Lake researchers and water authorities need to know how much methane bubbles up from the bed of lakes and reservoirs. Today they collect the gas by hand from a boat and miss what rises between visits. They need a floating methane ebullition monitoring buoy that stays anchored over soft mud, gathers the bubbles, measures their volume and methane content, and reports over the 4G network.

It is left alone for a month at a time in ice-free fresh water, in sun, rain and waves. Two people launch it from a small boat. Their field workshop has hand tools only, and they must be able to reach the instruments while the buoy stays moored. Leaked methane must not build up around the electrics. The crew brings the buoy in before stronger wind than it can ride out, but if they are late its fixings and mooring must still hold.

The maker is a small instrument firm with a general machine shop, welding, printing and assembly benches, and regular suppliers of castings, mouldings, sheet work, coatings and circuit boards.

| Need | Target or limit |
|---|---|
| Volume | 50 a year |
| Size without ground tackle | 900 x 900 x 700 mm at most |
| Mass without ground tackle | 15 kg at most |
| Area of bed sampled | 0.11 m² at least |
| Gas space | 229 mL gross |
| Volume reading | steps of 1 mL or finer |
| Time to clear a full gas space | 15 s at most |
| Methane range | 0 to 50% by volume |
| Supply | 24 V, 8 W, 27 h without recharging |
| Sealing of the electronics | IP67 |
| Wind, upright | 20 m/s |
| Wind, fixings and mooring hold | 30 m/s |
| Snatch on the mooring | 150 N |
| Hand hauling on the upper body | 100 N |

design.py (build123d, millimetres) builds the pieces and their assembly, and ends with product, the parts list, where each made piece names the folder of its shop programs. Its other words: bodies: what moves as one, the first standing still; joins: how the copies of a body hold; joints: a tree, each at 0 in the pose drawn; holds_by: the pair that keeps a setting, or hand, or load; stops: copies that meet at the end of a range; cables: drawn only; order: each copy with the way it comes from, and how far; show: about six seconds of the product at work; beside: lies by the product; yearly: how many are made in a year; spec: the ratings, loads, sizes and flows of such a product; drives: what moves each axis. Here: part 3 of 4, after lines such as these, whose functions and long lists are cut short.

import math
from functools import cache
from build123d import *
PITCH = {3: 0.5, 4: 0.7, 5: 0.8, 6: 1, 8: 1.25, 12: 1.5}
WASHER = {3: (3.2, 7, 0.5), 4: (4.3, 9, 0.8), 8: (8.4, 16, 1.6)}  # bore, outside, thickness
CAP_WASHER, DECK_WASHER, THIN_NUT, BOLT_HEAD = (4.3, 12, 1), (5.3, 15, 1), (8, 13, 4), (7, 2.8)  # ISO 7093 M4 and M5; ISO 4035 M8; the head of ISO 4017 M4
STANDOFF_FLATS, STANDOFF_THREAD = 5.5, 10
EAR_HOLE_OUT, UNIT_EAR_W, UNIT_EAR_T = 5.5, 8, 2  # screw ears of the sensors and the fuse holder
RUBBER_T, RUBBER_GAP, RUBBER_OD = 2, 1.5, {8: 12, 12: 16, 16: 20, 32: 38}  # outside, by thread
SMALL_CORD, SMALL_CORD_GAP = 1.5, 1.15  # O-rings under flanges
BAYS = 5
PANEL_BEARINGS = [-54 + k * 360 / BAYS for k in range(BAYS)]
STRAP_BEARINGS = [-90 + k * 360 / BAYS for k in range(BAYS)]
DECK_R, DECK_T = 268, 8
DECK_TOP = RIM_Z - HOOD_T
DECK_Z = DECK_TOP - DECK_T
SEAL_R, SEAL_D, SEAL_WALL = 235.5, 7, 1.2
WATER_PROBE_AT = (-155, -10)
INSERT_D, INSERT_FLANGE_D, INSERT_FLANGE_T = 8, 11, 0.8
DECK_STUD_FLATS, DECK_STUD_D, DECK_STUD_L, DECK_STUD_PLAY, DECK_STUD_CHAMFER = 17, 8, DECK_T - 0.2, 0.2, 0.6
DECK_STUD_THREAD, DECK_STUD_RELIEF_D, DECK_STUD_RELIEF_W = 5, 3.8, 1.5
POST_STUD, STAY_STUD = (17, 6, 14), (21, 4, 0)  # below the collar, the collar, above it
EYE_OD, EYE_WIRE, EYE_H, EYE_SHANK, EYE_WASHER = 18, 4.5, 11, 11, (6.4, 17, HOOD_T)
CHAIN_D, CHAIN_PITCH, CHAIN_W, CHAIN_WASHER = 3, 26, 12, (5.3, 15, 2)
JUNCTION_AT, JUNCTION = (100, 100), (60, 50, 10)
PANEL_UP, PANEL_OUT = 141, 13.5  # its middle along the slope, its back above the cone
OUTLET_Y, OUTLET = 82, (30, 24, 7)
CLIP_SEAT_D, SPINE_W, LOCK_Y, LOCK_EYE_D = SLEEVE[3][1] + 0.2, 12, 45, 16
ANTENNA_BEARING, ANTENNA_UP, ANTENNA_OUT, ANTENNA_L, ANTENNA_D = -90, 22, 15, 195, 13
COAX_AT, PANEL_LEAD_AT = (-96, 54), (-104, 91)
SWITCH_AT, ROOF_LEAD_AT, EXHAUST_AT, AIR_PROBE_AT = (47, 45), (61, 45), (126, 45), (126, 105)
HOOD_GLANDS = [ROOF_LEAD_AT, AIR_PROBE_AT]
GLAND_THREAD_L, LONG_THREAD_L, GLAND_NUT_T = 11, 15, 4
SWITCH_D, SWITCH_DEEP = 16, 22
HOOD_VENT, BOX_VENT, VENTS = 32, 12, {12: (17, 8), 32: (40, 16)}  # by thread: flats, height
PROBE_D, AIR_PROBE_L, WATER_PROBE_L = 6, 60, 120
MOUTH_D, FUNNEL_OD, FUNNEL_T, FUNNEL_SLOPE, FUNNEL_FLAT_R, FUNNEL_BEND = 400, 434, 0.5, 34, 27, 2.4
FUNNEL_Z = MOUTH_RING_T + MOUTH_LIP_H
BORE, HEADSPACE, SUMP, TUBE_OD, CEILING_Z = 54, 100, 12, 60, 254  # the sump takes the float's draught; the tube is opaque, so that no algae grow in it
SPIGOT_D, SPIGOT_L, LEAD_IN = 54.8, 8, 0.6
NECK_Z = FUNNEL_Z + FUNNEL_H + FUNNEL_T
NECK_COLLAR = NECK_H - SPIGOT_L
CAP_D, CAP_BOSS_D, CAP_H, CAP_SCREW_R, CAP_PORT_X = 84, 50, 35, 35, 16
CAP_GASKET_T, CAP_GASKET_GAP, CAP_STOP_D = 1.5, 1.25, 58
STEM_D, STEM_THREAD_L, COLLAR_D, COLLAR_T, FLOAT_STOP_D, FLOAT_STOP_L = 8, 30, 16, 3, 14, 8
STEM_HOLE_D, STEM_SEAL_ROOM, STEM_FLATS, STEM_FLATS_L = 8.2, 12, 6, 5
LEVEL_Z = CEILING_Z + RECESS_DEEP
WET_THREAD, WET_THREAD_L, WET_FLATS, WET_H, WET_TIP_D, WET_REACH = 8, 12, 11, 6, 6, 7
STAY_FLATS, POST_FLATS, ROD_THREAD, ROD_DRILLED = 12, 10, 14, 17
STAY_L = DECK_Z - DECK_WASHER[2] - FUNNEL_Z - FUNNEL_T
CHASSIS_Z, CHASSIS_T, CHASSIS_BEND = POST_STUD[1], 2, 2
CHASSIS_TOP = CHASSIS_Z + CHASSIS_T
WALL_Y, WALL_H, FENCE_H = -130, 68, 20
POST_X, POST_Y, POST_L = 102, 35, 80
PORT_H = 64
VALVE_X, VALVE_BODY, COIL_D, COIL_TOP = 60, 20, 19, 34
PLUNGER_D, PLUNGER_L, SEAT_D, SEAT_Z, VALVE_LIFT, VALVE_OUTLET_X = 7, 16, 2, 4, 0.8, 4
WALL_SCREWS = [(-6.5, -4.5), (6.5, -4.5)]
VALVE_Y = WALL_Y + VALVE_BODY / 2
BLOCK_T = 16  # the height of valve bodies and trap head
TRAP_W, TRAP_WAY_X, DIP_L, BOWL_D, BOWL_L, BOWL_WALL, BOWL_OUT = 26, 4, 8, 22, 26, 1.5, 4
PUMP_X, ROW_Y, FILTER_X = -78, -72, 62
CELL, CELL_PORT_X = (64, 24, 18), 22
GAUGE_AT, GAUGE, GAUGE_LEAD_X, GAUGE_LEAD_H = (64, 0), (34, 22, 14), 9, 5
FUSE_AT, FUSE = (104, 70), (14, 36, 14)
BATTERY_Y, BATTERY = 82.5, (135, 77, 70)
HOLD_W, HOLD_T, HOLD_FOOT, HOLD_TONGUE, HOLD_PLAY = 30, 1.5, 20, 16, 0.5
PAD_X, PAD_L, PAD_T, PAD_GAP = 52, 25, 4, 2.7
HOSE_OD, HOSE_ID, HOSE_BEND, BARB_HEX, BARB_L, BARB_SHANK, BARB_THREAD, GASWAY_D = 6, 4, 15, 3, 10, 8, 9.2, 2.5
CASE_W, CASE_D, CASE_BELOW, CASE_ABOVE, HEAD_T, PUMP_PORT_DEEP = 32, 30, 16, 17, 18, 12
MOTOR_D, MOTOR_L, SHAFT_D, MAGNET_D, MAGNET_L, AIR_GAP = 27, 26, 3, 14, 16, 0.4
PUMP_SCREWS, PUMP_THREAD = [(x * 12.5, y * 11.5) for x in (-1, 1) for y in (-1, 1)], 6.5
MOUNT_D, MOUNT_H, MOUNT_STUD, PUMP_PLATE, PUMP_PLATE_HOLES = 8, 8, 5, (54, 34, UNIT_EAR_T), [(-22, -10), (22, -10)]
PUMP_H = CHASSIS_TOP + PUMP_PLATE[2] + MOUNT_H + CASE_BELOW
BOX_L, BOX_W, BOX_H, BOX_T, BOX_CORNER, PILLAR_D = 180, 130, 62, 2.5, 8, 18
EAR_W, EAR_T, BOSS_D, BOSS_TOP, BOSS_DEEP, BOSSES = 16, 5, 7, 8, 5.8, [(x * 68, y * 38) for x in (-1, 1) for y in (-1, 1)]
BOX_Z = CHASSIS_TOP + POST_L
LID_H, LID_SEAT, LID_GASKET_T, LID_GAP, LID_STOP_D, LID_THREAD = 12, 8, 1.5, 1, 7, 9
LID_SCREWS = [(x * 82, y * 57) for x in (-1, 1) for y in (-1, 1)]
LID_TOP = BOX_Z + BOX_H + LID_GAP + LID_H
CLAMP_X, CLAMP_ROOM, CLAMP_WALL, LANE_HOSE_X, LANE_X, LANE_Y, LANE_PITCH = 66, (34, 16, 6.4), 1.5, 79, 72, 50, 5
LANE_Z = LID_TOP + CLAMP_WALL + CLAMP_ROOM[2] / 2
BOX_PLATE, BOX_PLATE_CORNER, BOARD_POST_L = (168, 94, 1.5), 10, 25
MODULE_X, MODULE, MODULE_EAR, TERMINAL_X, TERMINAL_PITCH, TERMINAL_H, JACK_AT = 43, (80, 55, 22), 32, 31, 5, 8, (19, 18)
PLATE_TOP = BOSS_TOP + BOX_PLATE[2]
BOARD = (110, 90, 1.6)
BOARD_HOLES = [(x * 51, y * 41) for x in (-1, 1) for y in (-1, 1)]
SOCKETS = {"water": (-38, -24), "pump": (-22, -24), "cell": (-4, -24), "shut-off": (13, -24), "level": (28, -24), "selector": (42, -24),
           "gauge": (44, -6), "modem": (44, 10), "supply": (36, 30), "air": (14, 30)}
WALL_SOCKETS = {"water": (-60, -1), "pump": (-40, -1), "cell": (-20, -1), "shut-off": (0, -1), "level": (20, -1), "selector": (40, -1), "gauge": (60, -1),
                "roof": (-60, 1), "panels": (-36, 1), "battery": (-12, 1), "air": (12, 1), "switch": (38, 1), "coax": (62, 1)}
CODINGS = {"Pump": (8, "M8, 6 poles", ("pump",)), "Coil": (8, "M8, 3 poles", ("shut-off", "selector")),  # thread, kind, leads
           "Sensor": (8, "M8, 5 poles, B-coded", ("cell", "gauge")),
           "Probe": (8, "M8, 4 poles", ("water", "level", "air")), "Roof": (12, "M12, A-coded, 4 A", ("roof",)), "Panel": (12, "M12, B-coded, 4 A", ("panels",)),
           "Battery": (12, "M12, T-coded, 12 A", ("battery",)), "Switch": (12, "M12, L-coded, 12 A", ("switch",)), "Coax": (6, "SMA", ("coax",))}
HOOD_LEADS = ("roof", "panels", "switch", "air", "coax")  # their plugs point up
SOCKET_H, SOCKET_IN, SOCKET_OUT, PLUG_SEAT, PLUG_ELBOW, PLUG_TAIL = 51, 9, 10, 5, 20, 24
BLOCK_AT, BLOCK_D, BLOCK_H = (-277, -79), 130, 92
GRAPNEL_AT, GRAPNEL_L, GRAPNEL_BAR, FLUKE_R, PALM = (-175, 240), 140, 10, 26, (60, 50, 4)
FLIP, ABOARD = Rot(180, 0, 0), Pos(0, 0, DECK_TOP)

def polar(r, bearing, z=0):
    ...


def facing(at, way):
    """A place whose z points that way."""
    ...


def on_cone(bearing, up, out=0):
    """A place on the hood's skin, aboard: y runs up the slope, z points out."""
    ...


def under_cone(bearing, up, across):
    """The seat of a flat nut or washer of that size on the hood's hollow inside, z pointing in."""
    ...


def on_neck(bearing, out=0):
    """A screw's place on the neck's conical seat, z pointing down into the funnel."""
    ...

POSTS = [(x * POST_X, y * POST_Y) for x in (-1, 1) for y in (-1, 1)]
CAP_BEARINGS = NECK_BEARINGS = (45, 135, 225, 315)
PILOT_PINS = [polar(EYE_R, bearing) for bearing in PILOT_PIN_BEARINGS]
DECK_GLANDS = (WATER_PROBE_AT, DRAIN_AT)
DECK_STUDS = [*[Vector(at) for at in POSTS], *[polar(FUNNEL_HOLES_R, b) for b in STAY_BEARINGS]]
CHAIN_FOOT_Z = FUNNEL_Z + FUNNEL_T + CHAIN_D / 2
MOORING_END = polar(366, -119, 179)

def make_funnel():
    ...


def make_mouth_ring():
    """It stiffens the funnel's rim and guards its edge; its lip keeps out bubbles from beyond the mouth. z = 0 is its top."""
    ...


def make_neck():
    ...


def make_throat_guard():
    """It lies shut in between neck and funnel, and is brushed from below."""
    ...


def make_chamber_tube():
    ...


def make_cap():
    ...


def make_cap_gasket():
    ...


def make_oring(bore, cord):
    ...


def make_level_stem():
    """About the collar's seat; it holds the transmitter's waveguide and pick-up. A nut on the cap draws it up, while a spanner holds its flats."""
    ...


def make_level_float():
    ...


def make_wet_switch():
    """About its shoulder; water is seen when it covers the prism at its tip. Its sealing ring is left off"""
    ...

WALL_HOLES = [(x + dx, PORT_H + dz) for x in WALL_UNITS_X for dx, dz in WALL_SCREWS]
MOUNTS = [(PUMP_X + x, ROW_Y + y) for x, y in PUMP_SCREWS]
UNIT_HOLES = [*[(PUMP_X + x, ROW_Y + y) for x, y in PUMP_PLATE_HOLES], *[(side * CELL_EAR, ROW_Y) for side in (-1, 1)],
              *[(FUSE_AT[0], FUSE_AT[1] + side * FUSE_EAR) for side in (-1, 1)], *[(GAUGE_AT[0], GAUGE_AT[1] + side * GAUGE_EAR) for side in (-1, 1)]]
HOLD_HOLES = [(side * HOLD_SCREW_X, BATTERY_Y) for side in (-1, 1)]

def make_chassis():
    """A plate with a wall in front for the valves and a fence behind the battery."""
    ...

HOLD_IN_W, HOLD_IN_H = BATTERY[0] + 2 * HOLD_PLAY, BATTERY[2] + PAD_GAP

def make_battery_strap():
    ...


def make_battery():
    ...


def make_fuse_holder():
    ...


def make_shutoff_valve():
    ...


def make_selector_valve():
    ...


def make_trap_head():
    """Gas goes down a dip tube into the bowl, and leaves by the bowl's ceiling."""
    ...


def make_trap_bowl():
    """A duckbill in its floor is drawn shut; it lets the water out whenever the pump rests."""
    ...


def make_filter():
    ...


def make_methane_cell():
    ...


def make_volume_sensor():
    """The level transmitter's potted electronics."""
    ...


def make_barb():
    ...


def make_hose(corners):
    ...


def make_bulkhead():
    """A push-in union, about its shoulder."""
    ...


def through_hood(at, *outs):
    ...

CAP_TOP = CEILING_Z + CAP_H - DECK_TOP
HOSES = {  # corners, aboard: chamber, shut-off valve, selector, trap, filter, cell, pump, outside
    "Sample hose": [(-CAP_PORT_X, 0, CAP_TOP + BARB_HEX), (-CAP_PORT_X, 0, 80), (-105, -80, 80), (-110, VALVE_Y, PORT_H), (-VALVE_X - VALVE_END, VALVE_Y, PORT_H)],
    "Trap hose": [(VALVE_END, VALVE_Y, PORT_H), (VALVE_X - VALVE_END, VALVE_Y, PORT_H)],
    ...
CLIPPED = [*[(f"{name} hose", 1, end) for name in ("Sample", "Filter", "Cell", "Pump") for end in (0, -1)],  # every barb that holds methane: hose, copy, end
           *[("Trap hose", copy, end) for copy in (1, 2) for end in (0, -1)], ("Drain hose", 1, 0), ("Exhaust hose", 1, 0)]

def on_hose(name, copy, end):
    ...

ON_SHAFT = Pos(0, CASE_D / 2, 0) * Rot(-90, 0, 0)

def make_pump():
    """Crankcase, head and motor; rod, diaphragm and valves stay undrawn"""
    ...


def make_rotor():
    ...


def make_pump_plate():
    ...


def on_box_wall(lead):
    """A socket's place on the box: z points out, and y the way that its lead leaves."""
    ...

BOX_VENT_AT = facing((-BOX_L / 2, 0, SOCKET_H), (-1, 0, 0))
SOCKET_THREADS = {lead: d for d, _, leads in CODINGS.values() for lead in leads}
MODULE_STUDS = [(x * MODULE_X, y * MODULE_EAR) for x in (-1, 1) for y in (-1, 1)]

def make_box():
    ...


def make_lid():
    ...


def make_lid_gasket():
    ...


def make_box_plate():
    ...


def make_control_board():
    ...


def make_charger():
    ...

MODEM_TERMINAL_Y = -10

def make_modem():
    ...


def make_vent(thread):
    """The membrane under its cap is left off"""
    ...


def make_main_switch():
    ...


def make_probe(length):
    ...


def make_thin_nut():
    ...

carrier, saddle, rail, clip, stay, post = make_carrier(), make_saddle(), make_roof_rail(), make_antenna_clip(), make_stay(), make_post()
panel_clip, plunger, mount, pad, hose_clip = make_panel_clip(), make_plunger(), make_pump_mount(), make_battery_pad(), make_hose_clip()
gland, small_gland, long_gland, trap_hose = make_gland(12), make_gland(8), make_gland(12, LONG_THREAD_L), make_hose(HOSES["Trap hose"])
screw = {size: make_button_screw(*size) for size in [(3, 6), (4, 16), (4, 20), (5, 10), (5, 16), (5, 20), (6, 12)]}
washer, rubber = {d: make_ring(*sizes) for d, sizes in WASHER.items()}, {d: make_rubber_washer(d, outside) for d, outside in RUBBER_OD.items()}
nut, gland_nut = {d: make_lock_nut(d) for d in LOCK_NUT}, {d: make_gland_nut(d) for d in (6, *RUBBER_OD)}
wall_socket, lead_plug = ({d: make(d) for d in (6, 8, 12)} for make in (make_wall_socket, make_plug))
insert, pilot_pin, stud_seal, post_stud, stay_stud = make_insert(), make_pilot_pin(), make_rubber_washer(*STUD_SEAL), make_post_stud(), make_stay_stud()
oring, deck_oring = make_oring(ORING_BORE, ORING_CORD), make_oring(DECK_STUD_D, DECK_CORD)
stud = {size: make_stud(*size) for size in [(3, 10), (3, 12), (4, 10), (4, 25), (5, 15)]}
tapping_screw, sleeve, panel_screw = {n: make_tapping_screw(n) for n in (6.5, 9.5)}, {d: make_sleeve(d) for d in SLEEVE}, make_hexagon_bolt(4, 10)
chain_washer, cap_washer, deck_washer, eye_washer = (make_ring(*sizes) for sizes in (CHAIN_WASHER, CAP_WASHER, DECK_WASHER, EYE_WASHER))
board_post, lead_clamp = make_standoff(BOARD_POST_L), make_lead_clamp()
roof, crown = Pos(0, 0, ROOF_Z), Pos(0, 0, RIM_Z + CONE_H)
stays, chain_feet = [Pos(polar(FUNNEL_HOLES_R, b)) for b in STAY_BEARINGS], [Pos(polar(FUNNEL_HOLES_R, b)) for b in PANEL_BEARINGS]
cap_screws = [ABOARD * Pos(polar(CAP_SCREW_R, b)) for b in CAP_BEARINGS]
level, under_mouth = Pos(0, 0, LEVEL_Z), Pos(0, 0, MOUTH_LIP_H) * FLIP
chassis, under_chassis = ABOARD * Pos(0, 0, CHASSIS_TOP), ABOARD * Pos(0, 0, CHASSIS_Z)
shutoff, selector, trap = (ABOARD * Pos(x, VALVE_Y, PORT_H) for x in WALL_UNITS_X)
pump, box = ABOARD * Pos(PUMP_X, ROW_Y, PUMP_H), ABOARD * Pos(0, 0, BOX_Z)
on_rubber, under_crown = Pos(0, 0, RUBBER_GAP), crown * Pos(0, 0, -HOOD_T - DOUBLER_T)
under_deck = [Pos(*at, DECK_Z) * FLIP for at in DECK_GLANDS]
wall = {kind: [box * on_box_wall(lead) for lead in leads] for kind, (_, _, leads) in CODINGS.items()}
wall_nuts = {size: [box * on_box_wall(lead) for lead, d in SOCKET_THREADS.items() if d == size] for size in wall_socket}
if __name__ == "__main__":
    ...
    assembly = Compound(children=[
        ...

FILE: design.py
        *[ABOARD * on_cone(*at) * rubber[8] for at in (COAX_AT, PANEL_LEAD_AT)],  # Small gland seal
        ABOARD * on_cone(*COAX_AT) * on_rubber * small_gland,  # Coax gland-1
        ABOARD * under_cone(*COAX_AT, 14) * gland_nut[8],  # Coax gland nut-1
        ABOARD * on_cone(*PANEL_LEAD_AT) * on_rubber * small_gland,  # Panel gland-1
        ABOARD * under_cone(*PANEL_LEAD_AT, 14) * gland_nut[8],  # Panel gland nut-1
        *[ABOARD * on_cone(*at) * rubber[12] for at in (*HOOD_GLANDS, EXHAUST_AT)],  # Hood gland seal
        *[ABOARD * on_cone(*at) * on_rubber * gland for at in HOOD_GLANDS],  # Hood gland
        *[ABOARD * under_cone(*at, 18.5) * gland_nut[12] for at in HOOD_GLANDS],  # Hood gland nut
        ABOARD * on_cone(*EXHAUST_AT) * on_rubber * make_bulkhead(),  # Exhaust union-1
        ABOARD * under_cone(*EXHAUST_AT, 18.5) * gland_nut[12],  # Exhaust union nut-1
        crown * rubber[HOOD_VENT],  # Hood vent seal-1
        crown * on_rubber * make_vent(HOOD_VENT),  # Hood vent-1
        under_crown * FLIP * gland_nut[HOOD_VENT],  # Hood vent nut-1
        ABOARD * on_cone(*SWITCH_AT) * rubber[SWITCH_D],  # Switch seal-1
        ABOARD * on_cone(*SWITCH_AT) * on_rubber * make_main_switch(),  # Main switch-1
        ABOARD * under_cone(*SWITCH_AT, 23) * gland_nut[16],  # Switch nut-1
        ABOARD * on_cone(*AIR_PROBE_AT, -14) * make_probe(AIR_PROBE_L),  # Air probe-1

        Pos(0, 0, FUNNEL_Z) * make_funnel(),  # Funnel-1
        Pos(0, 0, FUNNEL_Z) * make_mouth_ring(),  # Mouth ring-1
        Pos(0, 0, NECK_Z) * make_neck(),  # Neck-1
        Pos(0, 0, NECK_Z) * make_throat_guard(),  # Throat guard-1
        *[Pos(0, 0, NECK_Z) * on_neck(b, FUNNEL_T + 0.06) * tapping_screw[9.5] for b in NECK_BEARINGS],  # Neck screw
        Pos(0, 0, NECK_Z + NECK_COLLAR) * make_chamber_tube(),  # Chamber tube-1
        *[Pos(0, 0, z) * oring for z in (NECK_Z + NECK_COLLAR + SPIGOT_L / 2, CEILING_Z + SPIGOT_L / 2)],  # Chamber O-ring
        Pos(0, 0, CEILING_Z) * make_cap(),  # Chamber cap-1
        Pos(0, 0, DECK_Z - (CAP_GASKET_GAP + CAP_GASKET_T) / 2) * make_cap_gasket(),  # Cap gasket-1
        *[at * cap_washer for at in cap_screws],  # Cap washer
        *[at * Pos(0, 0, CAP_WASHER[2]) * screw[4, 20] for at in cap_screws],  # Cap screw
        ABOARD * Pos(-CAP_PORT_X, 0, CAP_TOP) * make_barb(),  # Cap barb-1
        ABOARD * Pos(CAP_PORT_X, 0, CAP_TOP) * make_wet_switch(),  # Wet switch-1
        level * Pos(0, 0, SMALL_CORD_GAP / 2) * make_oring(STEM_D, SMALL_CORD),  # Level seal-1
        ABOARD * Pos(0, 0, CAP_TOP) * washer[STEM_D],  # Level washer-1
        ABOARD * Pos(0, 0, CAP_TOP + WASHER[STEM_D][2]) * make_thin_nut(),  # Level nut-1
        level * make_level_stem(),  # Level stem-1
        level * Pos(0, 0, -FLOAT_STOP_L - HEADSPACE) * make_level_float(),  # Level float-1
        *[at * Pos(0, 0, FUNNEL_Z + FUNNEL_T) * stay for at in stays],  # Stay
        *[at * under_mouth * screw[5, 16] for at in stays],  # Stay foot screw
        *[ABOARD * at * stay_stud for at in stays],  # Stay stud
        *[at * under_mouth * screw[5, 20] for at in chain_feet],  # Chain screw
        *[at * Pos(0, 0, CHAIN_FOOT_Z + CHAIN_D / 2) * chain_washer for at in chain_feet],  # Chain washer
        *[at * Pos(0, 0, CHAIN_FOOT_Z + CHAIN_D / 2 + CHAIN_WASHER[2]) * nut[5] for at in chain_feet],  # Chain nut
        *[at * rubber[12] for at in under_deck],  # Deck gland seal
        *[at * on_rubber * long_gland for at in under_deck],  # Deck gland
        *[ABOARD * Pos(at) * gland_nut[12] for at in DECK_GLANDS],  # Deck gland nut
        ABOARD * Pos(*WATER_PROBE_AT, 26) * FLIP * make_probe(WATER_PROBE_L),  # Water probe-1

        under_chassis * make_chassis(),  # Chassis-1
        *[chassis * Pos(at) * post for at in POSTS],  # Post
        *[ABOARD * Pos(at) * post_stud for at in POSTS],  # Post stud
        *[Pos(*at, DECK_Z - DECK_WASHER[2]) * FLIP * nut[5] for at in POSTS],  # Post nut
        chassis * Pos(0, BATTERY_Y) * make_battery(),  # Battery-1
        *[chassis * Pos(side * PAD_X, BATTERY_Y, HOLD_IN_H - PAD_T) * pad for side in (-1, 1)],  # Battery pad
        chassis * Pos(0, BATTERY_Y) * make_battery_strap(),  # Battery strap-1
        *[under_chassis * Pos(at) * stud[4, 10] for at in HOLD_HOLES],  # Battery strap stud
        *[chassis * Pos(*at, HOLD_T) * nut[4] for at in HOLD_HOLES],  # Battery strap nut
        chassis * Pos(FUSE_AT) * make_fuse_holder(),  # Fuse holder-1
        shutoff * make_shutoff_valve(),  # Shut-off valve-1
        shutoff * Pos(0, 0, SEAT_Z) * plunger,  # Shut-off plunger-1
        selector * make_selector_valve(),  # Selector valve-1
        selector * Pos(0, 0, SEAT_Z) * plunger,  # Selector plunger-1
        trap * make_trap_head(),  # Trap head-1
        trap * Pos(0, BOWL_OUT, -BLOCK_T / 2) * make_trap_bowl(),  # Trap bowl-1
        ABOARD * facing((FILTER_X, ROW_Y, PORT_H), (1, 0, 0)) * make_filter(),  # Filter-1
        chassis * Pos(0, ROW_Y) * make_methane_cell(),  # Methane cell-1
        chassis * Pos(GAUGE_AT) * make_volume_sensor(),  # Volume sensor-1
        *[ABOARD * facing((x, WALL_Y - CHASSIS_T, z), (0, -1, 0)) * screw[3, 6] for x, z in WALL_HOLES],  # Wall screw
        *[under_chassis * Pos(at) * stud[3, 10] for at in UNIT_HOLES],  # Chassis stud
        *[chassis * Pos(*at, UNIT_EAR_T) * nut[3] for at in UNIT_HOLES],  # Chassis nut
        ABOARD * make_hose(HOSES["Sample hose"]),  # Sample hose-1
        *[ABOARD * Pos(x, 0, 0) * trap_hose for x in (0, -VALVE_X)],  # Trap hose
        ABOARD * make_hose(HOSES["Filter hose"]),  # Filter hose-1
        ABOARD * make_hose(HOSES["Cell hose"]),  # Cell hose-1
        ABOARD * make_hose(HOSES["Pump hose"]),  # Pump hose-1
        ABOARD * make_hose(HOSES["Exhaust hose"]),  # Exhaust hose-1
        ABOARD * make_hose(HOSES["Exhaust tail"]),  # Exhaust tail-1
        ABOARD * make_hose(HOSES["Drain hose"]),  # Drain hose-1
        ABOARD * make_hose(HOSES["Air hose"]),  # Air hose-1
        *[ABOARD * on_hose(*at) * hose_clip for at in CLIPPED],  # Hose clip

        pump * make_pump(),  # Pump-1
        pump * ON_SHAFT * make_rotor(),  # Pump rotor-1
        chassis * Pos(PUMP_X, ROW_Y) * make_pump_plate(),  # Pump plate-1
        *[chassis * Pos(*at, PUMP_PLATE[2]) * mount for at in MOUNTS],  # Pump mount
        *[chassis * Pos(at) * FLIP * screw[3, 6] for at in MOUNTS],  # Mount screw

        box * make_box(),  # Box-1
        *[box * Pos(*at, EAR_T) * screw[5, 16] for at in POSTS],  # Box screw
        box * Pos(0, 0, BOX_H + (LID_GAP - LID_GASKET_T) / 2) * make_lid_gasket(),  # Lid gasket-1
        box * Pos(0, 0, BOX_H + LID_GAP) * make_lid(),  # Lid-1
        *[box * Pos(*at, BOX_H + LID_GAP + LID_SEAT) * screw[4, 16] for at in LID_SCREWS],  # Lid screw
        *[ABOARD * Pos(side * CLAMP_X, 0, LID_TOP) * lead_clamp for side in (-1, 1)],  # Lead clamp
        box * BOX_VENT_AT * rubber[BOX_VENT],  # Vent seal-1
        box * BOX_VENT_AT * on_rubber * make_vent(BOX_VENT),  # Vent-1
        box * BOX_VENT_AT * Pos(0, 0, -BOX_T) * FLIP * gland_nut[BOX_VENT],  # Vent nut-1
        box * Pos(0, 0, BOSS_TOP) * make_box_plate(),  # Box plate-1
        *[box * Pos(*at, PLATE_TOP) * tapping_screw[6.5] for at in BOSSES],  # Plate screw
        *[box * Pos(*at, BOSS_TOP) * stud[3, 10] for at in MODULE_STUDS + BOARD_HOLES],  # Plate stud
        box * Pos(MODULE_X, 0, PLATE_TOP) * make_modem(),  # Modem-1
        box * Pos(-MODULE_X, 0, PLATE_TOP) * Rot(0, 0, 180) * make_charger(),  # Charger-1
        *[box * Pos(*at, PLATE_TOP + UNIT_EAR_T) * nut[3] for at in MODULE_STUDS],  # Module nut
        *[box * Pos(*at, PLATE_TOP) * board_post for at in BOARD_HOLES],  # Board post
        box * Pos(0, 0, PLATE_TOP + BOARD_POST_L) * make_control_board(),  # Control board-1
        *[box * Pos(*at, PLATE_TOP + BOARD_POST_L + BOARD[2]) * screw[3, 6] for at in BOARD_HOLES],  # Board screw
        *[at * wall_socket[8] for at in wall["Pump"]],  # Pump socket
        *[at * lead_plug[8] for at in wall["Pump"]],  # Pump plug
        *[at * wall_socket[8] for at in wall["Coil"]],  # Coil socket
        *[at * lead_plug[8] for at in wall["Coil"]],  # Coil plug
        *[at * wall_socket[8] for at in wall["Sensor"]],  # Sensor socket
        *[at * lead_plug[8] for at in wall["Sensor"]],  # Sensor plug
        *[at * wall_socket[8] for at in wall["Probe"]],  # Probe socket
        *[at * lead_plug[8] for at in wall["Probe"]],  # Probe plug
        *[at * wall_socket[12] for at in wall["Roof"]],  # Roof socket
        *[at * lead_plug[12] for at in wall["Roof"]],  # Roof plug
        *[at * wall_socket[12] for at in wall["Panel"]],  # Panel socket
        *[at * lead_plug[12] for at in wall["Panel"]],  # Panel plug
        *[at * wall_socket[12] for at in wall["Battery"]],  # Battery socket
        *[at * lead_plug[12] for at in wall["Battery"]],  # Battery plug
        *[at * wall_socket[12] for at in wall["Switch"]],  # Switch socket
        *[at * lead_plug[12] for at in wall["Switch"]],  # Switch plug

        *[at * wall_socket[6] for at in wall["Coax"]],  # Coax socket
        *[at * lead_plug[6] for at in wall["Coax"]],  # Coax plug
        *[at * gland_nut[6] for at in wall_nuts[6]],  # Coax socket nut
        *[at * gland_nut[8] for at in wall_nuts[8]],  # Small socket nut
        *[at * gland_nut[12] for at in wall_nuts[12]],  # Large socket nut
    ])


# ---------------------------------------------------------------- product

def copies(name, count, first=1):
    return [f"{name}-{k}" for k in range(first, first + count)]


def made(folder, material, finish, **more):
    return {"folder": folder, "material": material, "finish": finish, **more}


def bought(name, material, finish, grams, **more):
    return {"bought": name, "material": material, "finish": finish, "grams": grams, **more}


def standard(name):
    return {"bought": name, "material": "stainless steel 304", "finish": "stainless steel"}


def thread(d, start, end, male=False, pitch=None):
    return {"male": male, "d": d, "pitch": pitch or PITCH[d], "from": list(start), "to": list(end)}


def male(d, length, pitch=None):
    return [thread(d, (0, 0, 0), (0, 0, -length), True, pitch)]


def rod_threads(length):
    return [thread(DECK_STUD_THREAD, (0, 0, end), (0, 0, abs(end - ROD_THREAD))) for end in (0, length)]


def stud_threads(below, collar, above):
    ends = [(-DECK_STUD_L - DECK_STUD_RELIEF_W, -below)] + [(collar + DECK_STUD_RELIEF_W, collar + above)] * bool(above)
    return [thread(DECK_STUD_THREAD, (0, 0, root), (0, 0, tip), True) for root, tip in ends]


def gland_nut_of(name, d, material, finish, grams, pitch):
    return bought(name, material, finish, grams, threads=[thread(d, (0, 0, 0), (0, 0, GLAND_NUT_T), pitch=pitch)])


def lead(d, *corners, finish="black rubber", frame=ABOARD):
    """A lead laid in straights, with a bend of four diameters' radius at each corner."""
    spots = [(frame * Pos(corner)).position for corner in corners]
    ways = [(b - a).normalized() for a, b in zip(spots, spots[1:])]
    through = [(spots[0], ways[0])]
    for spot, before, after in zip(spots[1:], ways, ways[1:]):
        reach = 4 * d * math.tan(math.radians(before.get_angle(after)) / 2)
        through += [(spot - before * reach, before), (spot + after * reach, after)]
    return {"d": d, "finish": finish, "through": [["hull", list(at), list(way)] for at, way in [*through, (spots[-1], ways[-1])]]}


def loose(d, *points):
    """A lead or rope that lies in free curves."""
    spots = [Vector(point) for point in points]
    runs = [(b - a).normalized() for a, b in zip(spots, spots[1:])]
    ways = [(a + b).normalized() for a, b in zip(runs[:1] + runs, runs + runs[-1:])]
    return {"d": d, "finish": "black rubber", "through": [["hull", list(at), list(way)] for at, way in zip(spots, ways)]}


def skin(bearing, up, out):
    return (ABOARD * on_cone(bearing, up, out)).position


def behind(bay, *places):
    """Points (across, up, out) behind a small panel."""
    return [(ABOARD * on_cone(PANEL_BEARINGS[bay], up, out) * Pos(x, 0, 0)).position for x, up, out in places]


def outlet(bay, side, row=0):
    """The first two points of a lead that leaves a small panel's outlet to its left or right."""
    up = PANEL_UP + OUTLET_Y + 6 * row
    return behind(bay, (side * OUTLET[0] / 2, up, 10), (side * (OUTLET[0] / 2 + 8), up, 9.5))


WIRE_H, BOARD_TOP, TERMINAL_TOP = BOX_Z + SOCKET_H, BOX_Z + PLATE_TOP + BOARD_POST_L + BOARD[2], BOX_Z + PLATE_TOP + MODULE[2] + TERMINAL_H
COIL_LEAD_H, GAUGE_TOP = PORT_H + COIL_TOP - 8, CHASSIS_TOP + GAUGE[2] + GAUGE_LEAD_H
CHARGER_PAIRS = {name: (-MODULE_X - TERMINAL_X, (3 - 2 * k) * TERMINAL_PITCH) for k, name in enumerate(("roof", "panels", "battery", "switch"))}
MODEM_TERMINAL, MODEM_JACK = (MODULE_X + TERMINAL_X, MODEM_TERMINAL_Y), (MODULE_X + JACK_AT[0], JACK_AT[1])
RIGHT, RIGHT_REAR, REAR, LEFT_REAR, LEFT = range(BAYS)


def into_plug(name, reach=20, aside=0):
    """The last corner of a lead, and its end in its plug."""
    return [(Pos(0, 0, BOX_Z) * on_box_wall(name) * Pos(aside, y, PLUG_ELBOW)).position for y in (PLUG_TAIL + reach, PLUG_TAIL)]


def pigtail(name, to, z):
    """From a wall socket, inside the box, down to a socket of the board or to a terminal."""
    back = [(Pos(0, 0, BOX_Z) * on_box_wall(name) * Pos(0, 0, -BOX_T - SOCKET_IN - more)).position for more in (0, 7)]
    return lead(2.5, *back, (*to, WIRE_H), (*to, z))


def jumper(start, start_z, end, end_z):
    return lead(2.5, (*start, start_z), (*start, WIRE_H + 5), (*end, WIRE_H + 5), (*end, end_z))


def service_loop(name, at):
    """Up the hood's wall, round the box's lid through both clamps and into the plug: 0.5 m or more, so that the hood is laid aside before it is unplugged."""
    k, end, wall = HOOD_LEADS.index(name), into_plug(name), on_cone(at[0], 212, -12).position
    x, y = math.copysign(LANE_X - k * LANE_PITCH, wall.X), math.copysign(LANE_Y - k * LANE_PITCH / 2, wall.Y)
    turn = [(x, y, LANE_Z), (x, -y, LANE_Z), (-x, -y, LANE_Z), (-x, y / 3, LANE_Z), (-x, y, end[0].Z), *[(0, y, end[0].Z)] * (y < 0)]
    return [*through_hood(at, -36), wall, *turn, *end]


# Supply: the 24 V 12 Ah pack meets the charger's battery terminals through a 3 A fuse; roof (18 V, 1.7 A) and the five small panels
#   in parallel (6 V, 2.8 A) have a boost input each; the charger's load output (cut off at 21 V) feeds socket "supply" through the
#   main switch: 0.32 A while the pump runs, and the terminal sends only while it rests (0.4 A if both ran).
# 12 V 1 A, converter U1: pump (0.25 A, 0.8 A at the start; Q1, behind the resettable 0.5 A fuse F2), shut-off valve (0.13 A; Q2),
#   selector (0.13 A; Q3), 4G terminal (0.2 A; Q4, off between reports).
# 5 V 0.3 A, converter U2: methane cell (serial port 1; Q5, off between uses) and level transmitter (40 mA, analogue input "gauge").
# 3.3 V 50 mA, regulator U3: controller, watchdog, memory, barometer, wet switch (input "level") and both temperature probes (one-wire inputs).
# Each has one cable, which holds all its cores and plugs into the wall socket of its name; a pigtail leads on to the board's socket of that name.
# The main switch cuts every drive, in sunshine too, and lets the pack charge; there is no stop button.
# Priming: at launch, or after a lift-out, the float lies on its lower stop over up to 7 L of air. The controller then opens both valves and pumps
#   for 5.3 minutes (8 at most) until the float lifts, goes on as in a suction, and logs nothing until the chamber is flooded.
# Suction: the float must rise 10 mm a second, and ends it at its upper stop, after 11 s at most; if it stands still for 0.3 s, the controller stops and reports it.
#   Whatever float and controller do, the wet switch pulls Q2's gate down through a diode and shuts the chamber. It also stays shut if the purge air holds methane.
# Purge: after each suction, and an hour after the last purge at the latest, the pump draws the hood's air for 7 minutes, with both valves at rest.
CABLES = [
    lead(4, (BATTERY[0] / 2, 58, 48), (FUSE_AT[0], 58, 48), (FUSE_AT[0], 56, CHASSIS_TOP + FUSE[2]), finish="red rubber"),  # battery to fuse
    lead(4, (FUSE_AT[0], 84, CHASSIS_TOP + FUSE[2]), (FUSE_AT[0], 86, 90), *into_plug("battery", 25, 2), finish="red rubber"),  # fuse to box
    lead(4, (-BATTERY[0] / 2, 102, 48), (-90, 102, 48), (-90, 96, 90), *into_plug("battery", 25, -2)),  # battery's minus
    lead(4, (JUNCTION_AT[0], JUNCTION_AT[1] + JUNCTION[1] / 2, 293), (JUNCTION_AT[0], 152, 288), (112, 200, 150), *through_hood(ROOF_LEAD_AT, 52), *service_loop("roof", ROOF_LEAD_AT)),
    lead(3, *through_hood(PANEL_LEAD_AT, 0), *service_loop("panels", PANEL_LEAD_AT)),
    lead(3, *through_hood(SWITCH_AT, RUBBER_GAP - SWITCH_DEEP), *service_loop("switch", SWITCH_AT), finish="red rubber"),
    lead(3, *through_hood(AIR_PROBE_AT, -14), *service_loop("air", AIR_PROBE_AT)),
    lead(3, *through_hood(COAX_AT, 0), *service_loop("coax", COAX_AT)),
    lead(3, (*WATER_PROBE_AT, 26), (*WATER_PROBE_AT, 78), (-138, -84, 95), *into_plug("water")),
    lead(3, (PUMP_X + 6, ROW_Y + CASE_D / 2 + MOTOR_L, PUMP_H), (PUMP_X + 6, -10, PUMP_H), (-40, -10, PUMP_H), *into_plug("pump", 81)),
    lead(3, (-20, ROW_Y - CELL[1] / 2, 17), (-20, -100, 17), (-20, -100, 70), *into_plug("cell")),
    lead(3, (COIL_D / 2 + 2.5 - VALVE_X, VALVE_Y, COIL_LEAD_H), (-30, VALVE_Y, COIL_LEAD_H), *into_plug("shut-off")),
    lead(3, (COIL_D / 2 + 2.5, VALVE_Y, COIL_LEAD_H), (40, VALVE_Y, COIL_LEAD_H), *into_plug("selector")),
    lead(3, (CAP_PORT_X, 0, CAP_TOP + WET_H), (CAP_PORT_X, 0, 36), (0, -40, 45), (0, -95, 45), *into_plug("level")),  # wet switch
    lead(3, (0, 0, LEVEL_Z + STEM_THREAD_L - DECK_TOP), (0, 0, 48), *[(GAUGE_AT[0] - GAUGE_LEAD_X, 0, z) for z in (48, GAUGE_TOP)]),  # level stem to its electronics
    lead(3, *[(GAUGE_AT[0] + GAUGE_LEAD_X, 0, z) for z in (GAUGE_TOP, 55)], (53, -35, 73), (53, -92, 73), *into_plug("gauge", 12)),
    *[pigtail(name, at, BOARD_TOP) for name, at in SOCKETS.items() if name in WALL_SOCKETS],
    *[pigtail(name, at, TERMINAL_TOP) for name, at in CHARGER_PAIRS.items()],
    pigtail("switch", SOCKETS["supply"], BOARD_TOP), pigtail("coax", MODEM_JACK, TERMINAL_TOP),
    jumper(CHARGER_PAIRS["switch"], TERMINAL_TOP, SOCKETS["supply"], BOARD_TOP),  # the board's minus
    jumper(MODEM_TERMINAL, TERMINAL_TOP, SOCKETS["modem"], BOARD_TOP),
    loose(3, skin(*COAX_AT, 0), skin(*COAX_AT, 7), skin(*COAX_AT, 14), skin(-98, 46, 27), (-48, -238, 322), (-44, -249, 306), (-24, -252, 305), (-5, -242, 304),
          skin(ANTENNA_BEARING, ANTENNA_UP - 6, ANTENNA_OUT), skin(ANTENNA_BEARING, ANTENNA_UP, ANTENNA_OUT)),  # to the antenna
    loose(3, *outlet(LEFT, 1, -1), *behind(LEFT, (35, 210, 7), (41, 190, 4), (46, 140, 3)), skin(-105, 126, 12), skin(-103, 110, 22),
          skin(-103.5, 97, 24), skin(*PANEL_LEAD_AT, 14), skin(*PANEL_LEAD_AT, 7), skin(*PANEL_LEAD_AT, 0)),
    loose(3, *outlet(REAR, 1), skin(126, 221, 6), *outlet(LEFT_REAR, -1)[::-1]),
    loose(3, *outlet(LEFT_REAR, 1), skin(196, 200, 18), skin(200, 160, 50), (-177, -136, 377), (-168, -161, 352), (-153, -188, 331), (-136, -212, 316), (-114, -230, 303),
          (-92, -254, 305), (-90, -280, 304), (-94, -320, 289), (-108, -345, 262), (-122, -351, 232), (-109, -357, 217), (-95, -360, 232), (-97, -347, 262), (-87, -322, 288),
          (-82, -282, 305), (-82, -252, 305), (-82, -222, 300), (-66, -203, 323), (-43, -193, 353), (-27, -176, 384), (-5, -160, 409), (24, -149, 425),
          *behind(RIGHT, (-44, 192, 3), (-38, 209, 6)), *outlet(RIGHT, -1, -1)[::-1]),
    loose(3, *outlet(RIGHT, -1, 1), *behind(RIGHT, (-52, 200, 2)), (29, -156, 420), (23, -169, 396), (26, -185, 367), (21, -205, 345), (17, -218, 319), (25, -240, 306),
          (21, -272, 297), (9, -308, 297), (-8, -327, 299), (-27, -336, 290), (-63, -340, 279), (-99, -337, 283), (-131, -314, 284), (-146, -289, 290), (-140, -268, 306), (-124, -242, 307),
          (-108, -212, 295), *behind(LEFT, (40, 22, 2), (42, 68, 1), (42, 116, 0), (24, 135, 3), (-24, 135, 3), (-42, 152, 1), (-42, 195, 2), (-37, 215, 7)), *outlet(LEFT, -1)[::-1]),
    loose(3, *outlet(RIGHT_REAR, -1), skin(-16, 198, 20), skin(-24, 172, 47), (122, -141, 431), (93, -178, 408), (72, -205, 392), (56, -216, 366), (42, -208, 330), (25, -221, 316),
          (19, -237, 311), (35, -249, 309), (58, -246, 306), (62, -228, 305), (45, -218, 307), (26, -212, 323), (11, -197, 346), (9, -182, 378), (6, -166, 410), (-5, -154, 428), (-24, -145, 434),
          *behind(LEFT, (52, 200, 2)), *outlet(LEFT, 1, 1)[::-1]),
    loose(5, MOORING_END + (0, 0, 3), polar(350, -119, 150), polar(275, -119, 105), polar(255, -138, 100), Vector(BLOCK_AT) + (0, -30, BLOCK_H + 12),
          Vector(BLOCK_AT) + (0, 0, BLOCK_H + 8), Vector(BLOCK_AT) + (0, 30, BLOCK_H + 12), polar(242, 165, 115), Vector(GRAPNEL_AT) + (0, -30, GRAPNEL_L + 4), Vector(GRAPNEL_AT) + (0, 0, GRAPNEL_L + 7)),
]

LIFEBUOY, BUCKLE_25 = "lifebuoy 720 x 440, rigid core in a coated cover, with reflective bands", "flat strap buckle for 25 mm webbing, side catches, ladder-lock plug"
ROOF_PANEL, SMALL_PANEL = "framed solar panel 18 V 30 W, 550 x 355 x 17", "solar panel 6 V 3.4 W in a case, 268 x 145 x 16, with blocking diode"
WHIP, BOW_SHACKLE, LONG_CHAIN = "4G rubber antenna 195 mm, SMA", "bow shackle 4 mm, stainless A2", "link chain DIN5685-C 3 x 26, stainless A2, {} links"
LEVEL_PROBE, TRAP = "magnetostrictive level probe, M8 x 30, 100 mm stroke, with matt black magnet float 38 x 28", "water trap 6 mL with clear bowl and self-acting drain"
SHUT_OFF, SELECTOR = "solenoid valve 2/2, closed at rest, 12 V 1.5 W, 100% duty, potted coil, 2 mm, FKM", "solenoid valve 3/2, 12 V 1.5 W, 100% duty, potted coil, 2 mm, FKM"
PUMP = "gas-tight diaphragm pump 1.3 L/min, FKM, with enclosed brushless motor 12 V 3 W, 3000 rpm, 6 mN m, for continuous running, stall-proof"
POWER_SWITCH, ENCLOSURE = "latching push switch 16 mm, IP67, 36 V 5 A, potted lead", "polycarbonate enclosure 180 x 130 x 75 with ears, IP67, supplied drilled"
M8_GLAND, M12_GLAND = "brass cable gland M8, IP68", "nylon cable gland M12 x 1.5, IP68"
BLACK_GLAND, LONG_GLAND = "nylon cable gland M8, IP68", "nylon cable gland M12 x 1.5, long thread, IP68"
VENT, LARGE_VENT, UNION = "membrane vent M12 x 1.5, IP67", "membrane vent M32 x 1.5, IP67, 16 L/min at 12 mbar", "push-in bulkhead union for 6 mm hose, M12 x 1"
SOCKET_PITCH, SOCKET_NUTS = {6: 0.7, 8: 1, 12: 1}, {6: "Coax socket nut", 8: "Small socket nut", 12: "Large socket nut"}  # SMA's 1/4-36 is drawn 6 across
STEEL, BLACK, GREY = ("stainless steel 304", "stainless steel"), "black plastic", "light grey plastic"
BEHIND_WALL = [thread(3, (x, -VALVE_BODY / 2, z), (x, 6 - VALVE_BODY / 2, z)) for x, z in WALL_SCREWS]

PIECES = {
    "Deck": made("deck", "PP", "white plastic"),
    "Hood": made("hood", "ASA", "white plastic"),
    "Roof rail": made("roof_rail", "aluminium 6063-T6", "anodised aluminium"),
    "Doubler": made("doubler", "aluminium 5052-H32", "aluminium"),
    "Carrier": made("carrier", "aluminium 5052-H32", "white paint"),
    "Panel clip": made("panel_clip", "ASA", "white plastic"),
    "Saddle": made("saddle", "ASA", "white plastic"),
    "Antenna clip": made("antenna_clip", "ASA", BLACK),
    "Funnel": made("funnel", *STEEL),
    "Mouth ring": made("mouth_ring", "PP", "white plastic"),
    "Throat guard": made("throat_guard", *STEEL),
    "Neck": made("neck", "PVC", "grey plastic"),
    "Chamber tube": made("chamber_tube", "PVC", "grey plastic"),
    "Chamber cap": made("chamber_cap", "PVC", "grey plastic"),
    "Cap gasket": made("cap_gasket", "rubber EPDM", "black rubber"),
    "Stay": made("stay", "acetal (POM)", BLACK, threads=rod_threads(STAY_L)),
    "Stay stud": made("stay_stud", *STEEL, threads=stud_threads(*STAY_STUD)),
    "Post": made("post", "aluminium 6061-T6", "anodised aluminium", threads=rod_threads(POST_L)),
    "Post stud": made("post_stud", *STEEL, threads=stud_threads(*POST_STUD)),
    "Chassis": made("chassis", "aluminium 5052-H32", "aluminium"),
    "Battery strap": made("battery_strap", "aluminium 5052-H32", "aluminium"),
    "Battery pad": made("battery_pad", "foam", "black foam"),
    "Pump plate": made("pump_plate", "aluminium 5052-H32", "aluminium"),
    "Box plate": made("box_plate", "aluminium 5052-H32", "aluminium"),
    "Control board": made("control_board", "FR4", "green"),

    "Lifebuoy": bought(LIFEBUOY, "expanded polystyrene", "#ff4a28 plastic", 1500),
    "Reflective band": bought(LIFEBUOY, "fabric", "#e4dde8 plastic", 8),
    "Hood seal": bought("hollow EPDM sponge cord 7 x 4.6, spliced to a ring of 471, 6 N per 100 mm at 2.5 mm", "foam", "black foam", 16, tube=SEAL_D),
    "Pilot pin": bought("grooved pin ISO 8745 5 x 16, stainless A2", *STEEL, 2.4),
    "Strap": bought("polyester webbing 25 mm, black, 0.7 m", "fabric", "black fabric", 15),
    "Buckle socket": bought(BUCKLE_25, "pom", BLACK, 3.2),
    "Buckle plug": bought(BUCKLE_25, "pom", BLACK, 2.8),
    "Eye bolt": bought("small eye bolt M6, stainless A2", *STEEL, 10, threads=male(6, EYE_SHANK)),
    "Shackle": bought(BOW_SHACKLE, *STEEL, 9),
    "Shackle pin": bought(BOW_SHACKLE, *STEEL, 2.5),
    "Funnel chain": bought(LONG_CHAIN.format(16), *STEEL, 61),
    **{name: bought(LONG_CHAIN.format(7), *STEEL, 27) for name in ("Mooring chain", "Left bridle chain", "Right bridle chain")},
    "Snap hook": bought("snap hook DIN 5299 C 40 x 4, stainless A4", *STEEL, 9),
    "Anchor block": bought("anchor weight 8 kg with eye", "cast iron", "dark grey paint", 8000),
    "Anchor hook": bought("grapnel 1.2 kg with broad palms, galvanised", "mild steel", "zinc steel", 1200),
    "Roof frame": bought(ROOF_PANEL, "aluminium", "#d5d7de paint", 320),
    "Roof glass": bought(ROOF_PANEL, "glass", "white paint", 1560),
    "Roof cells": bought(ROOF_PANEL, "silicon", "#45485c plastic", 70),
    "Roof ribbons": bought(ROOF_PANEL, "copper", "#c4c6d2 paint", 8),
    "Roof junction box": bought(ROOF_PANEL, "abs", BLACK, 40),
    "Small panel case": bought(SMALL_PANEL, "abs", BLACK, 110, threads=[thread(4, (0, LOCK_Y, 0), (0, LOCK_Y, 10))]),
    "Small panel laminate": bought(SMALL_PANEL, "epoxy", "#b4bccb plastic", 85),
    "Small panel cells": bought(SMALL_PANEL, "silicon", "#15141c plastic", 10),
    "Small panel ribbons": bought(SMALL_PANEL, "copper", "#8c8c94 paint", 0.5),
    "Antenna": bought(WHIP, "TPE", "black rubber", 15),
    "Antenna plug": bought(WHIP, "brass", "nickel", 6),
    "Coax gland": bought(M8_GLAND, "brass", "nickel", 8, threads=male(8, GLAND_THREAD_L)),
    "Coax gland nut": gland_nut_of(M8_GLAND, 8, "brass", "nickel", 2, 1.25),
    "Panel gland": bought(BLACK_GLAND, "pa6", BLACK, 1.5, threads=male(8, GLAND_THREAD_L)),
    "Panel gland nut": gland_nut_of(BLACK_GLAND, 8, "pa6", BLACK, 0.3, 1.25),
    "Hood gland": bought(M12_GLAND, "pa6", GREY, 4, threads=male(12, GLAND_THREAD_L)),
    "Hood gland nut": gland_nut_of(M12_GLAND, 12, "pa6", GREY, 0.5, 1.5),
    "Deck gland": bought(LONG_GLAND, "pa6", GREY, 4.5, threads=male(12, LONG_THREAD_L)),
    "Deck gland nut": gland_nut_of(LONG_GLAND, 12, "pa6", GREY, 0.5, 1.5),
    "Exhaust union": bought(UNION, "pbt", BLACK, 6, threads=male(12, GLAND_THREAD_L, 1)),
    "Exhaust union nut": gland_nut_of(UNION, 12, "brass", "nickel", 3, 1),
    "Vent": bought(VENT, "pa6", BLACK, 2.5, threads=male(BOX_VENT, GLAND_THREAD_L)),  # the barometer breathes through both vents
    "Vent nut": gland_nut_of(VENT, BOX_VENT, "pa6", BLACK, 0.5, 1.5),
    "Hood vent": bought(LARGE_VENT, "pa6", BLACK, 18, threads=male(HOOD_VENT, GLAND_THREAD_L, 1.5)),
    "Hood vent nut": gland_nut_of(LARGE_VENT, HOOD_VENT, "pa6", BLACK, 1.5, 1.5),
    **{name: bought(f"EPDM washer {d} x {RUBBER_OD[d]} x {RUBBER_T}", "rubber EPDM", "black rubber", round(d / 50, 1)) for d, names in {
        8: ("Small gland seal",), 12: ("Hood gland seal", "Deck gland seal", "Vent seal"), SWITCH_D: ("Switch seal",), HOOD_VENT: ("Hood vent seal",)}.items() for name in names},
    "Stud seal": bought("EPDM washer 3.5 x 9 x 2", "rubber EPDM", "black rubber", 0.1),
    "Box": bought(ENCLOSURE, "PC", GREY, 215, threads=[thread(4, (*at, BOX_H), (*at, BOX_H - LID_THREAD)) for at in LID_SCREWS]),
    "Lid": bought(ENCLOSURE, "PC", GREY, 90),
    "Lid gasket": bought("foam gasket of the enclosure 180 x 130", "foam", "black foam", 2),
    **{f"{kind} socket": bought(f"panel socket {name}, IP67, rear-mounted, with O-ring and pigtail", "pa6", BLACK, d / 2 + 1,
                                threads=[thread(d, (0, 0, -BOX_T), (0, 0, SOCKET_OUT), True, SOCKET_PITCH[d])]) for kind, (d, name, _) in CODINGS.items()},
    **{f"{kind} plug": bought(f"angled plug {name}, IP67", "pa6", BLACK, d - 2,
                              threads=[thread(d, (0, 0, PLUG_SEAT), (0, 0, SOCKET_OUT + 0.5), pitch=SOCKET_PITCH[d])]) for kind, (d, name, _) in CODINGS.items()},
    **{name: gland_nut_of(f"panel nut {d} x {SOCKET_PITCH[d]}", d, "pa6", BLACK, 0.4, SOCKET_PITCH[d]) for d, name in SOCKET_NUTS.items()},
    "Main switch": bought(POWER_SWITCH, *STEEL, 14, threads=male(16, 12, 1)),
    "Switch nut": gland_nut_of(POWER_SWITCH, 16, *STEEL, 4, 1),
    "Air probe": bought("temperature probe DS18B20, sheath 6 x 60", *STEEL, 7),
    "Water probe": bought("temperature probe DS18B20, sheath 6 x 120", *STEEL, 13),
    "Level stem": bought(LEVEL_PROBE, *STEEL, 36, threads=[thread(8, (0, 0, 3), (0, 0, STEM_THREAD_L - STEM_FLATS_L), True)]),
    "Level float": bought(LEVEL_PROBE, "PP", BLACK, 14),  # at its upper stop it must not reflect into the wet switch's prism
    "Wet switch": bought("optical level switch M8, 3.3 V 5 mA, open collector, with sealing ring", "PPSU", BLACK, 3, threads=male(WET_THREAD, WET_THREAD_L)),
    "Battery": bought("lithium-ion battery pack 24 V 12 Ah, 7S4P, sealed, with protection board and thermistor", "PVC", "blue plastic", 1490),
    "Fuse holder": bought("sealed blade fuse holder, IP67, with leads and 3 A fuse", "pa6", BLACK, 12),
    "Shut-off valve": bought(SHUT_OFF, *STEEL, 42, threads=BEHIND_WALL),
    "Shut-off plunger": bought(SHUT_OFF, "stainless steel 430", "steel", 4),
    "Selector valve": bought(SELECTOR, *STEEL, 44, threads=BEHIND_WALL),
    "Selector plunger": bought(SELECTOR, "stainless steel 430", "steel", 4),
    "Trap head": bought(TRAP, "pom", BLACK, 12, threads=BEHIND_WALL),
    "Trap bowl": bought(TRAP, "PC", "clear", 4),
    "Filter": bought("hydrophobic PTFE disc filter 25 mm, 1 um", "PP", "white plastic", 3),
    "Methane cell": bought("infrared methane sensor, flow-through, 0 to 50%, 5 V 0.4 W", "aluminium", "brass", 55),
    "Volume sensor": bought("remote electronics for a magnetostrictive level probe, potted, 5 V 0.2 W, 0.1 mm, output 0.5 to 4.5 V", "PPS", BLACK, 18),
    **{name: {"bought": "soft polyurethane hose 6 x 4", "material": "TPU", "finish": "#9cc8e8 rubber", "tube": HOSE_OD} for name in HOSES},  # it holds methane
    "Cap barb": bought("hose barb M5 for 4 mm, long thread, with sealing ring", *STEEL, 2.7, threads=male(5, BARB_SHANK)),
    "Lead clamp": bought("releasable flat cable clamp 34 x 6.4, self-adhesive", "pa6", GREY, 2),
    "Hose clip": bought("spring wire hose clip 6 mm, stainless", "stainless spring steel 301", "stainless steel", 0.3, flexible=True),
    "Pump": bought(PUMP, "PPS", BLACK, 70, threads=[thread(3, (*at, -CASE_BELOW), (*at, PUMP_THREAD - CASE_BELOW)) for at in PUMP_SCREWS]),
    "Pump rotor": bought(PUMP, "mild steel", "steel", 18),
    "Pump mount": bought("rubber mount 8 x 8 M3, stud and tapped hole", "rubber", "black rubber", 1.5,
                         threads=[thread(3, (0, 0, 0), (0, 0, 5)), thread(3, (0, 0, MOUNT_H), (0, 0, MOUNT_H + MOUNT_STUD), True)]),
    "Modem": bought("4G data terminal 80 x 55 x 22, 12 V 2 W, serial, SMA", "aluminium", "dark grey paint", 80),
    "Charger": bought("solar boost charger 80 x 55 x 22, 29.4 V 50 W, two inputs, low-voltage cut-off", "aluminium", "red paint", 100),
    "Board post": bought(f"aluminium hexagon standoff M3 x {BOARD_POST_L}", "aluminium", "aluminium", 1.5,
                         threads=[thread(3, (0, 0, z), (0, 0, z + STANDOFF_THREAD)) for z in (0, BOARD_POST_L - STANDOFF_THREAD)]),
    "Chain washer": bought("heavy washer DIN 7349 5.3, stainless A2", *STEEL, 2.4),
    "Eye washer": bought("heavy washer DIN 7349 6.4, stainless A2", *STEEL, 4.6),
    "Clip sleeve": bought("flanged compression limiter for M3, 6 x 2.5, stainless A2", *STEEL, 1),
    "Hood sleeve": bought("flanged compression limiter for M6, 9 x 3, knurled, stainless A2", *STEEL, 1.6),
    "Chamber O-ring": {"bought": "ORING 51x2", "material": "rubber FKM"},
    "Level seal": {"bought": "ORING 8x1.5", "material": "rubber FKM"},
    "Deck seal": {"bought": "ORING 8x2", "material": "rubber EPDM"},
    "Deck washer": bought("large washer ISO 7093 M5, 15 x 1, stainless A2", *STEEL, 1.2),
    "Cap washer": bought("large washer ISO 7093 M4, 12 x 1, stainless A2", *STEEL, 0.8),
    **{name: bought("flanged heat-set insert M6, knurled", "brass", "brass", 1.9, threads=[thread(6, (0, 0, -INSERT_FLANGE_T), (0, 0, DECK_T))]) for name in ("Eye insert", "Hood insert")},
    "Clip screw seal": {"bought": "NYLON M3"},
    **{name: standard(size) for size, names in {
        "ISO7380 M3x6": ("Wall screw", "Mount screw", "Board screw"), "ISO7380 M4x16": ("Lid screw",), "ISO7380 M4x20": ("Cap screw",),
        "ISO7380 M5x10": ("Roof screw",), "ISO7380 M5x16": ("Stay foot screw", "Box screw"), "ISO7380 M5x20": ("Chain screw",), "ISO7380 M6x12": ("Hood screw",),
        "ISO4017 M4x10": ("Panel screw",), "TAPPING 2.9x9.5": ("Clip screw", "Neck screw"), "TAPPING 2.9x6.5": ("Plate screw",),
        "STUD M3x10": ("Chassis stud", "Plate stud"), "STUD M3x12": ("Clip stud",), "STUD M4x10": ("Battery strap stud",), "STUD M4x25": ("Carrier stud",), "STUD M5x15": ("Rail stud",),
        "ISO7089 M4": ("Stud washer",), "ISO7089 M8": ("Level washer",), "ISO4035 M8": ("Level nut",),
        "ISO10511 M3": ("Clip nut", "Chassis nut", "Module nut"), "ISO10511 M4": ("Stud nut", "Battery strap nut"),
        "ISO7040 M5": ("Rail nut", "Roof nut", "Chain nut", "Post nut")}.items() for name in names},
}

ABOVE, BELOW, FRONT, TO_RIGHT, TO_LEFT = (0, 0, 1), (0, 0, -1), (0, -1, 0), (1, 0, 0), (-1, 0, 0)


def put(names, way=None, travel=30):
    return {"put": [names] if isinstance(names, str) else names, **({"from": list(way), "travel": travel} if way is not None else {})}


def laid_in(names):
    return {"put": [names] if isinstance(names, str) else names, "in_place": "threaded"}


def group(name, *steps):
    return {"group": name, "steps": list(steps)}


def outward(at):
    return on_cone(*at).z_axis.direction


def uphill(bearing):
    return on_cone(bearing, 0).y_axis.direction


def panel_steps(k, bearing):
    out = outward((bearing, 0))
    studs, seals, washers, nuts = (copies(name, 2, 2 * k - 1) for name in ("Carrier stud", "Stud seal", "Stud washer", "Stud nut"))
    clips, clip_studs, sleeves, clip_nuts = (copies(name, 4, 4 * k - 3) for name in ("Panel clip", "Clip stud", "Clip sleeve", "Clip nut"))
    return [group(f"panel {k}", put(f"Carrier-{k}"), put(studs + clip_studs, out),
                  put([f"Small panel {part}-{k}" for part in ("case", "laminate", "cells", "ribbons")], out), put(f"Panel screw-{k}", -out),
                  put(clips[::2], polar(1, bearing - 90)), put(clips[1::2], polar(1, bearing + 90)),
                  put(sleeves, -out), put(clip_nuts, -out), put(f"Saddle-{k}", -out), put(seals, -out)),
            put(f"@panel {k}", out, 60), put(washers, -out), put(nuts, -out)]


def through_wall(seal, name, nut, way, room=30):
    return [put(seal, way), put(name, way), put(nut, -Vector(way), room)]


def on_wall(side, part):
    """The copies of all sockets, plugs or socket nuts on that wall of the box."""
    if part == "nut":
        return [f"{nut}-{k}" for size, nut in SOCKET_NUTS.items() for k, name in enumerate([name for name, d in SOCKET_THREADS.items() if d == size], 1) if WALL_SOCKETS[name][1] == side]
    return [f"{kind} {part}-{k}" for kind, (_, _, names) in CODINGS.items() for k, name in enumerate(names, 1) if WALL_SOCKETS[name][1] == side]


CHASSIS_STUDS = copies("Chassis stud", len(UNIT_HOLES)) + copies("Battery strap stud", 2)
PLATE_STUDS, HOSE_CLIPS = copies("Plate stud", len(MODULE_STUDS + BOARD_HOLES)), copies("Hose clip", len(CLIPPED))
INSERTS = copies("Eye insert", BAYS) + copies("Hood insert", BAYS)
ORDER = [
    put("Deck-1"), put(INSERTS, BELOW), put(copies("Pilot pin", len(PILOT_PINS)), ABOVE),  # the only hot work, outside the hood's seal and before any rubber goes in
    put("Hood seal-1", ABOVE), put(copies("Deck seal", len(DECK_STUDS)), ABOVE), put(copies("Post stud", 4) + copies("Stay stud", 3), ABOVE),
    put(copies("Deck washer", len(DECK_STUDS)), BELOW), put(copies("Post nut", 4), BELOW), put(copies("Stay", 3), BELOW),
    *through_wall(copies("Deck gland seal", 2), copies("Deck gland", 2), copies("Deck gland nut", 2), BELOW), put("Water probe-1", ABOVE, 140),
    group("cap", put("Chamber cap-1"), put("Chamber O-ring-2", BELOW), put("Level seal-1", BELOW), put(["Level stem-1", "Level float-1"], BELOW, 50),
          put("Level washer-1", ABOVE), put("Level nut-1", ABOVE), put(["Cap barb-1", "Wet switch-1"], ABOVE), put("Cap gasket-1", ABOVE)),
    put("@cap", BELOW, 40), put(copies("Cap washer", 4), ABOVE), put(copies("Cap screw", 4), ABOVE),
    group("collector", put("Neck-1"), put("Throat guard-1", BELOW), put("Funnel-1", BELOW),
          *[put(f"Neck screw-{k}", on_neck(bearing).z_axis.direction) for k, bearing in enumerate(NECK_BEARINGS, 1)],
          put("Chamber O-ring-1", ABOVE), put("Chamber tube-1", ABOVE)),
    put("@collector", BELOW, 160), put("Mouth ring-1", BELOW), put(copies("Stay foot screw", 3), BELOW),
    group("pump", put(["Pump-1", "Pump rotor-1"]), put(copies("Pump mount", 4), BELOW), put("Pump plate-1", BELOW), put(copies("Mount screw", 4), BELOW)),
    group("gas train", put("Chassis-1"), put(CHASSIS_STUDS, BELOW),
          group("valves", put(["Selector valve-1", "Selector plunger-1"]), put("Trap hose-1", TO_RIGHT, 15), put("Trap hose-2", TO_LEFT, 15),
                put(["Shut-off valve-1", "Shut-off plunger-1"], TO_LEFT, 15), put(["Trap head-1", "Trap bowl-1"], TO_RIGHT, 15)),
          put("@valves", ABOVE, 70), put(copies("Wall screw", len(WALL_HOLES)), FRONT), put("@pump", ABOVE, 80), put(["Methane cell-1", "Fuse holder-1", "Volume sensor-1"], ABOVE, 80),
          put(copies("Chassis nut", len(UNIT_HOLES)), ABOVE), put("Battery-1", ABOVE, 80),
          group("strap", put("Battery strap-1"), put(copies("Battery pad", 2), BELOW, 77)), put("@strap", ABOVE, 80), put(copies("Battery strap nut", 2), ABOVE)),
    put("@gas train", ABOVE, 40), put(copies("Post", 4), ABOVE),
    laid_in([f"{name} hose-1" for name in ("Sample", "Cell", "Pump", "Air", "Drain")]), put("Filter-1", TO_RIGHT, 15), laid_in("Filter hose-1"),
    laid_in(HOSE_CLIPS[:-1]),  # each is slipped on with its hose
    group("box", put("Box-1"),
          group("plate", put("Box plate-1"), put(PLATE_STUDS, BELOW), put(["Modem-1", "Charger-1"], ABOVE), put(copies("Module nut", 4), ABOVE), put(copies("Board post", 4), ABOVE),
                put("Control board-1", ABOVE), put(copies("Board screw", 4), ABOVE)),
          put("@plate", ABOVE, 70), put(copies("Plate screw", len(BOSSES)), ABOVE, 60),
          *[step for side in (-1, 1) for step in (put(on_wall(side, "socket"), (0, -side, 0), 15), put(on_wall(side, "nut"), (0, side, 0)))],
          *through_wall("Vent seal-1", "Vent-1", "Vent nut-1", TO_LEFT, 12), put("Lid gasket-1", ABOVE), put("Lid-1", ABOVE), put(copies("Lid screw", len(LID_SCREWS)), ABOVE)),
    put("@box", ABOVE, 60), put(copies("Box screw", 4), ABOVE), *[put(on_wall(side, "plug"), (0, side, 0), 12) for side in (-1, 1)],
    put(copies("Lead clamp", 2), ABOVE), laid_in("Exhaust hose-1"), laid_in(HOSE_CLIPS[-1]),
    put(copies("Eye washer", BAYS), ABOVE), put(copies("Eye bolt", BAYS), ABOVE, 15),
    put(["Lifebuoy-1", *copies("Reflective band", 4)], BELOW, 300),
    *[put([f"Buckle socket-{k}", f"Buckle plug-{k}"], polar(1, bearing, 1)) for k, bearing in enumerate(STRAP_BEARINGS, 1)], laid_in(copies("Strap", BAYS)),
    *[step for k, bearing in enumerate(PANEL_BEARINGS, 1) for step in (put(f"Shackle-{k}", polar(1, bearing)), put(f"Shackle pin-{k}", polar(1, bearing - 90), 20))],
    laid_in(copies("Funnel chain", BAYS)), put(copies("Chain screw", BAYS), BELOW),
    *[{"put": [f"Chain {part}-{k}"], "path": [[0, 0, 14], list(polar(300, bearing + 45))]} for k, bearing in enumerate(PANEL_BEARINGS, 1) for part in ("washer", "nut")],
    laid_in("Mooring chain-1"),
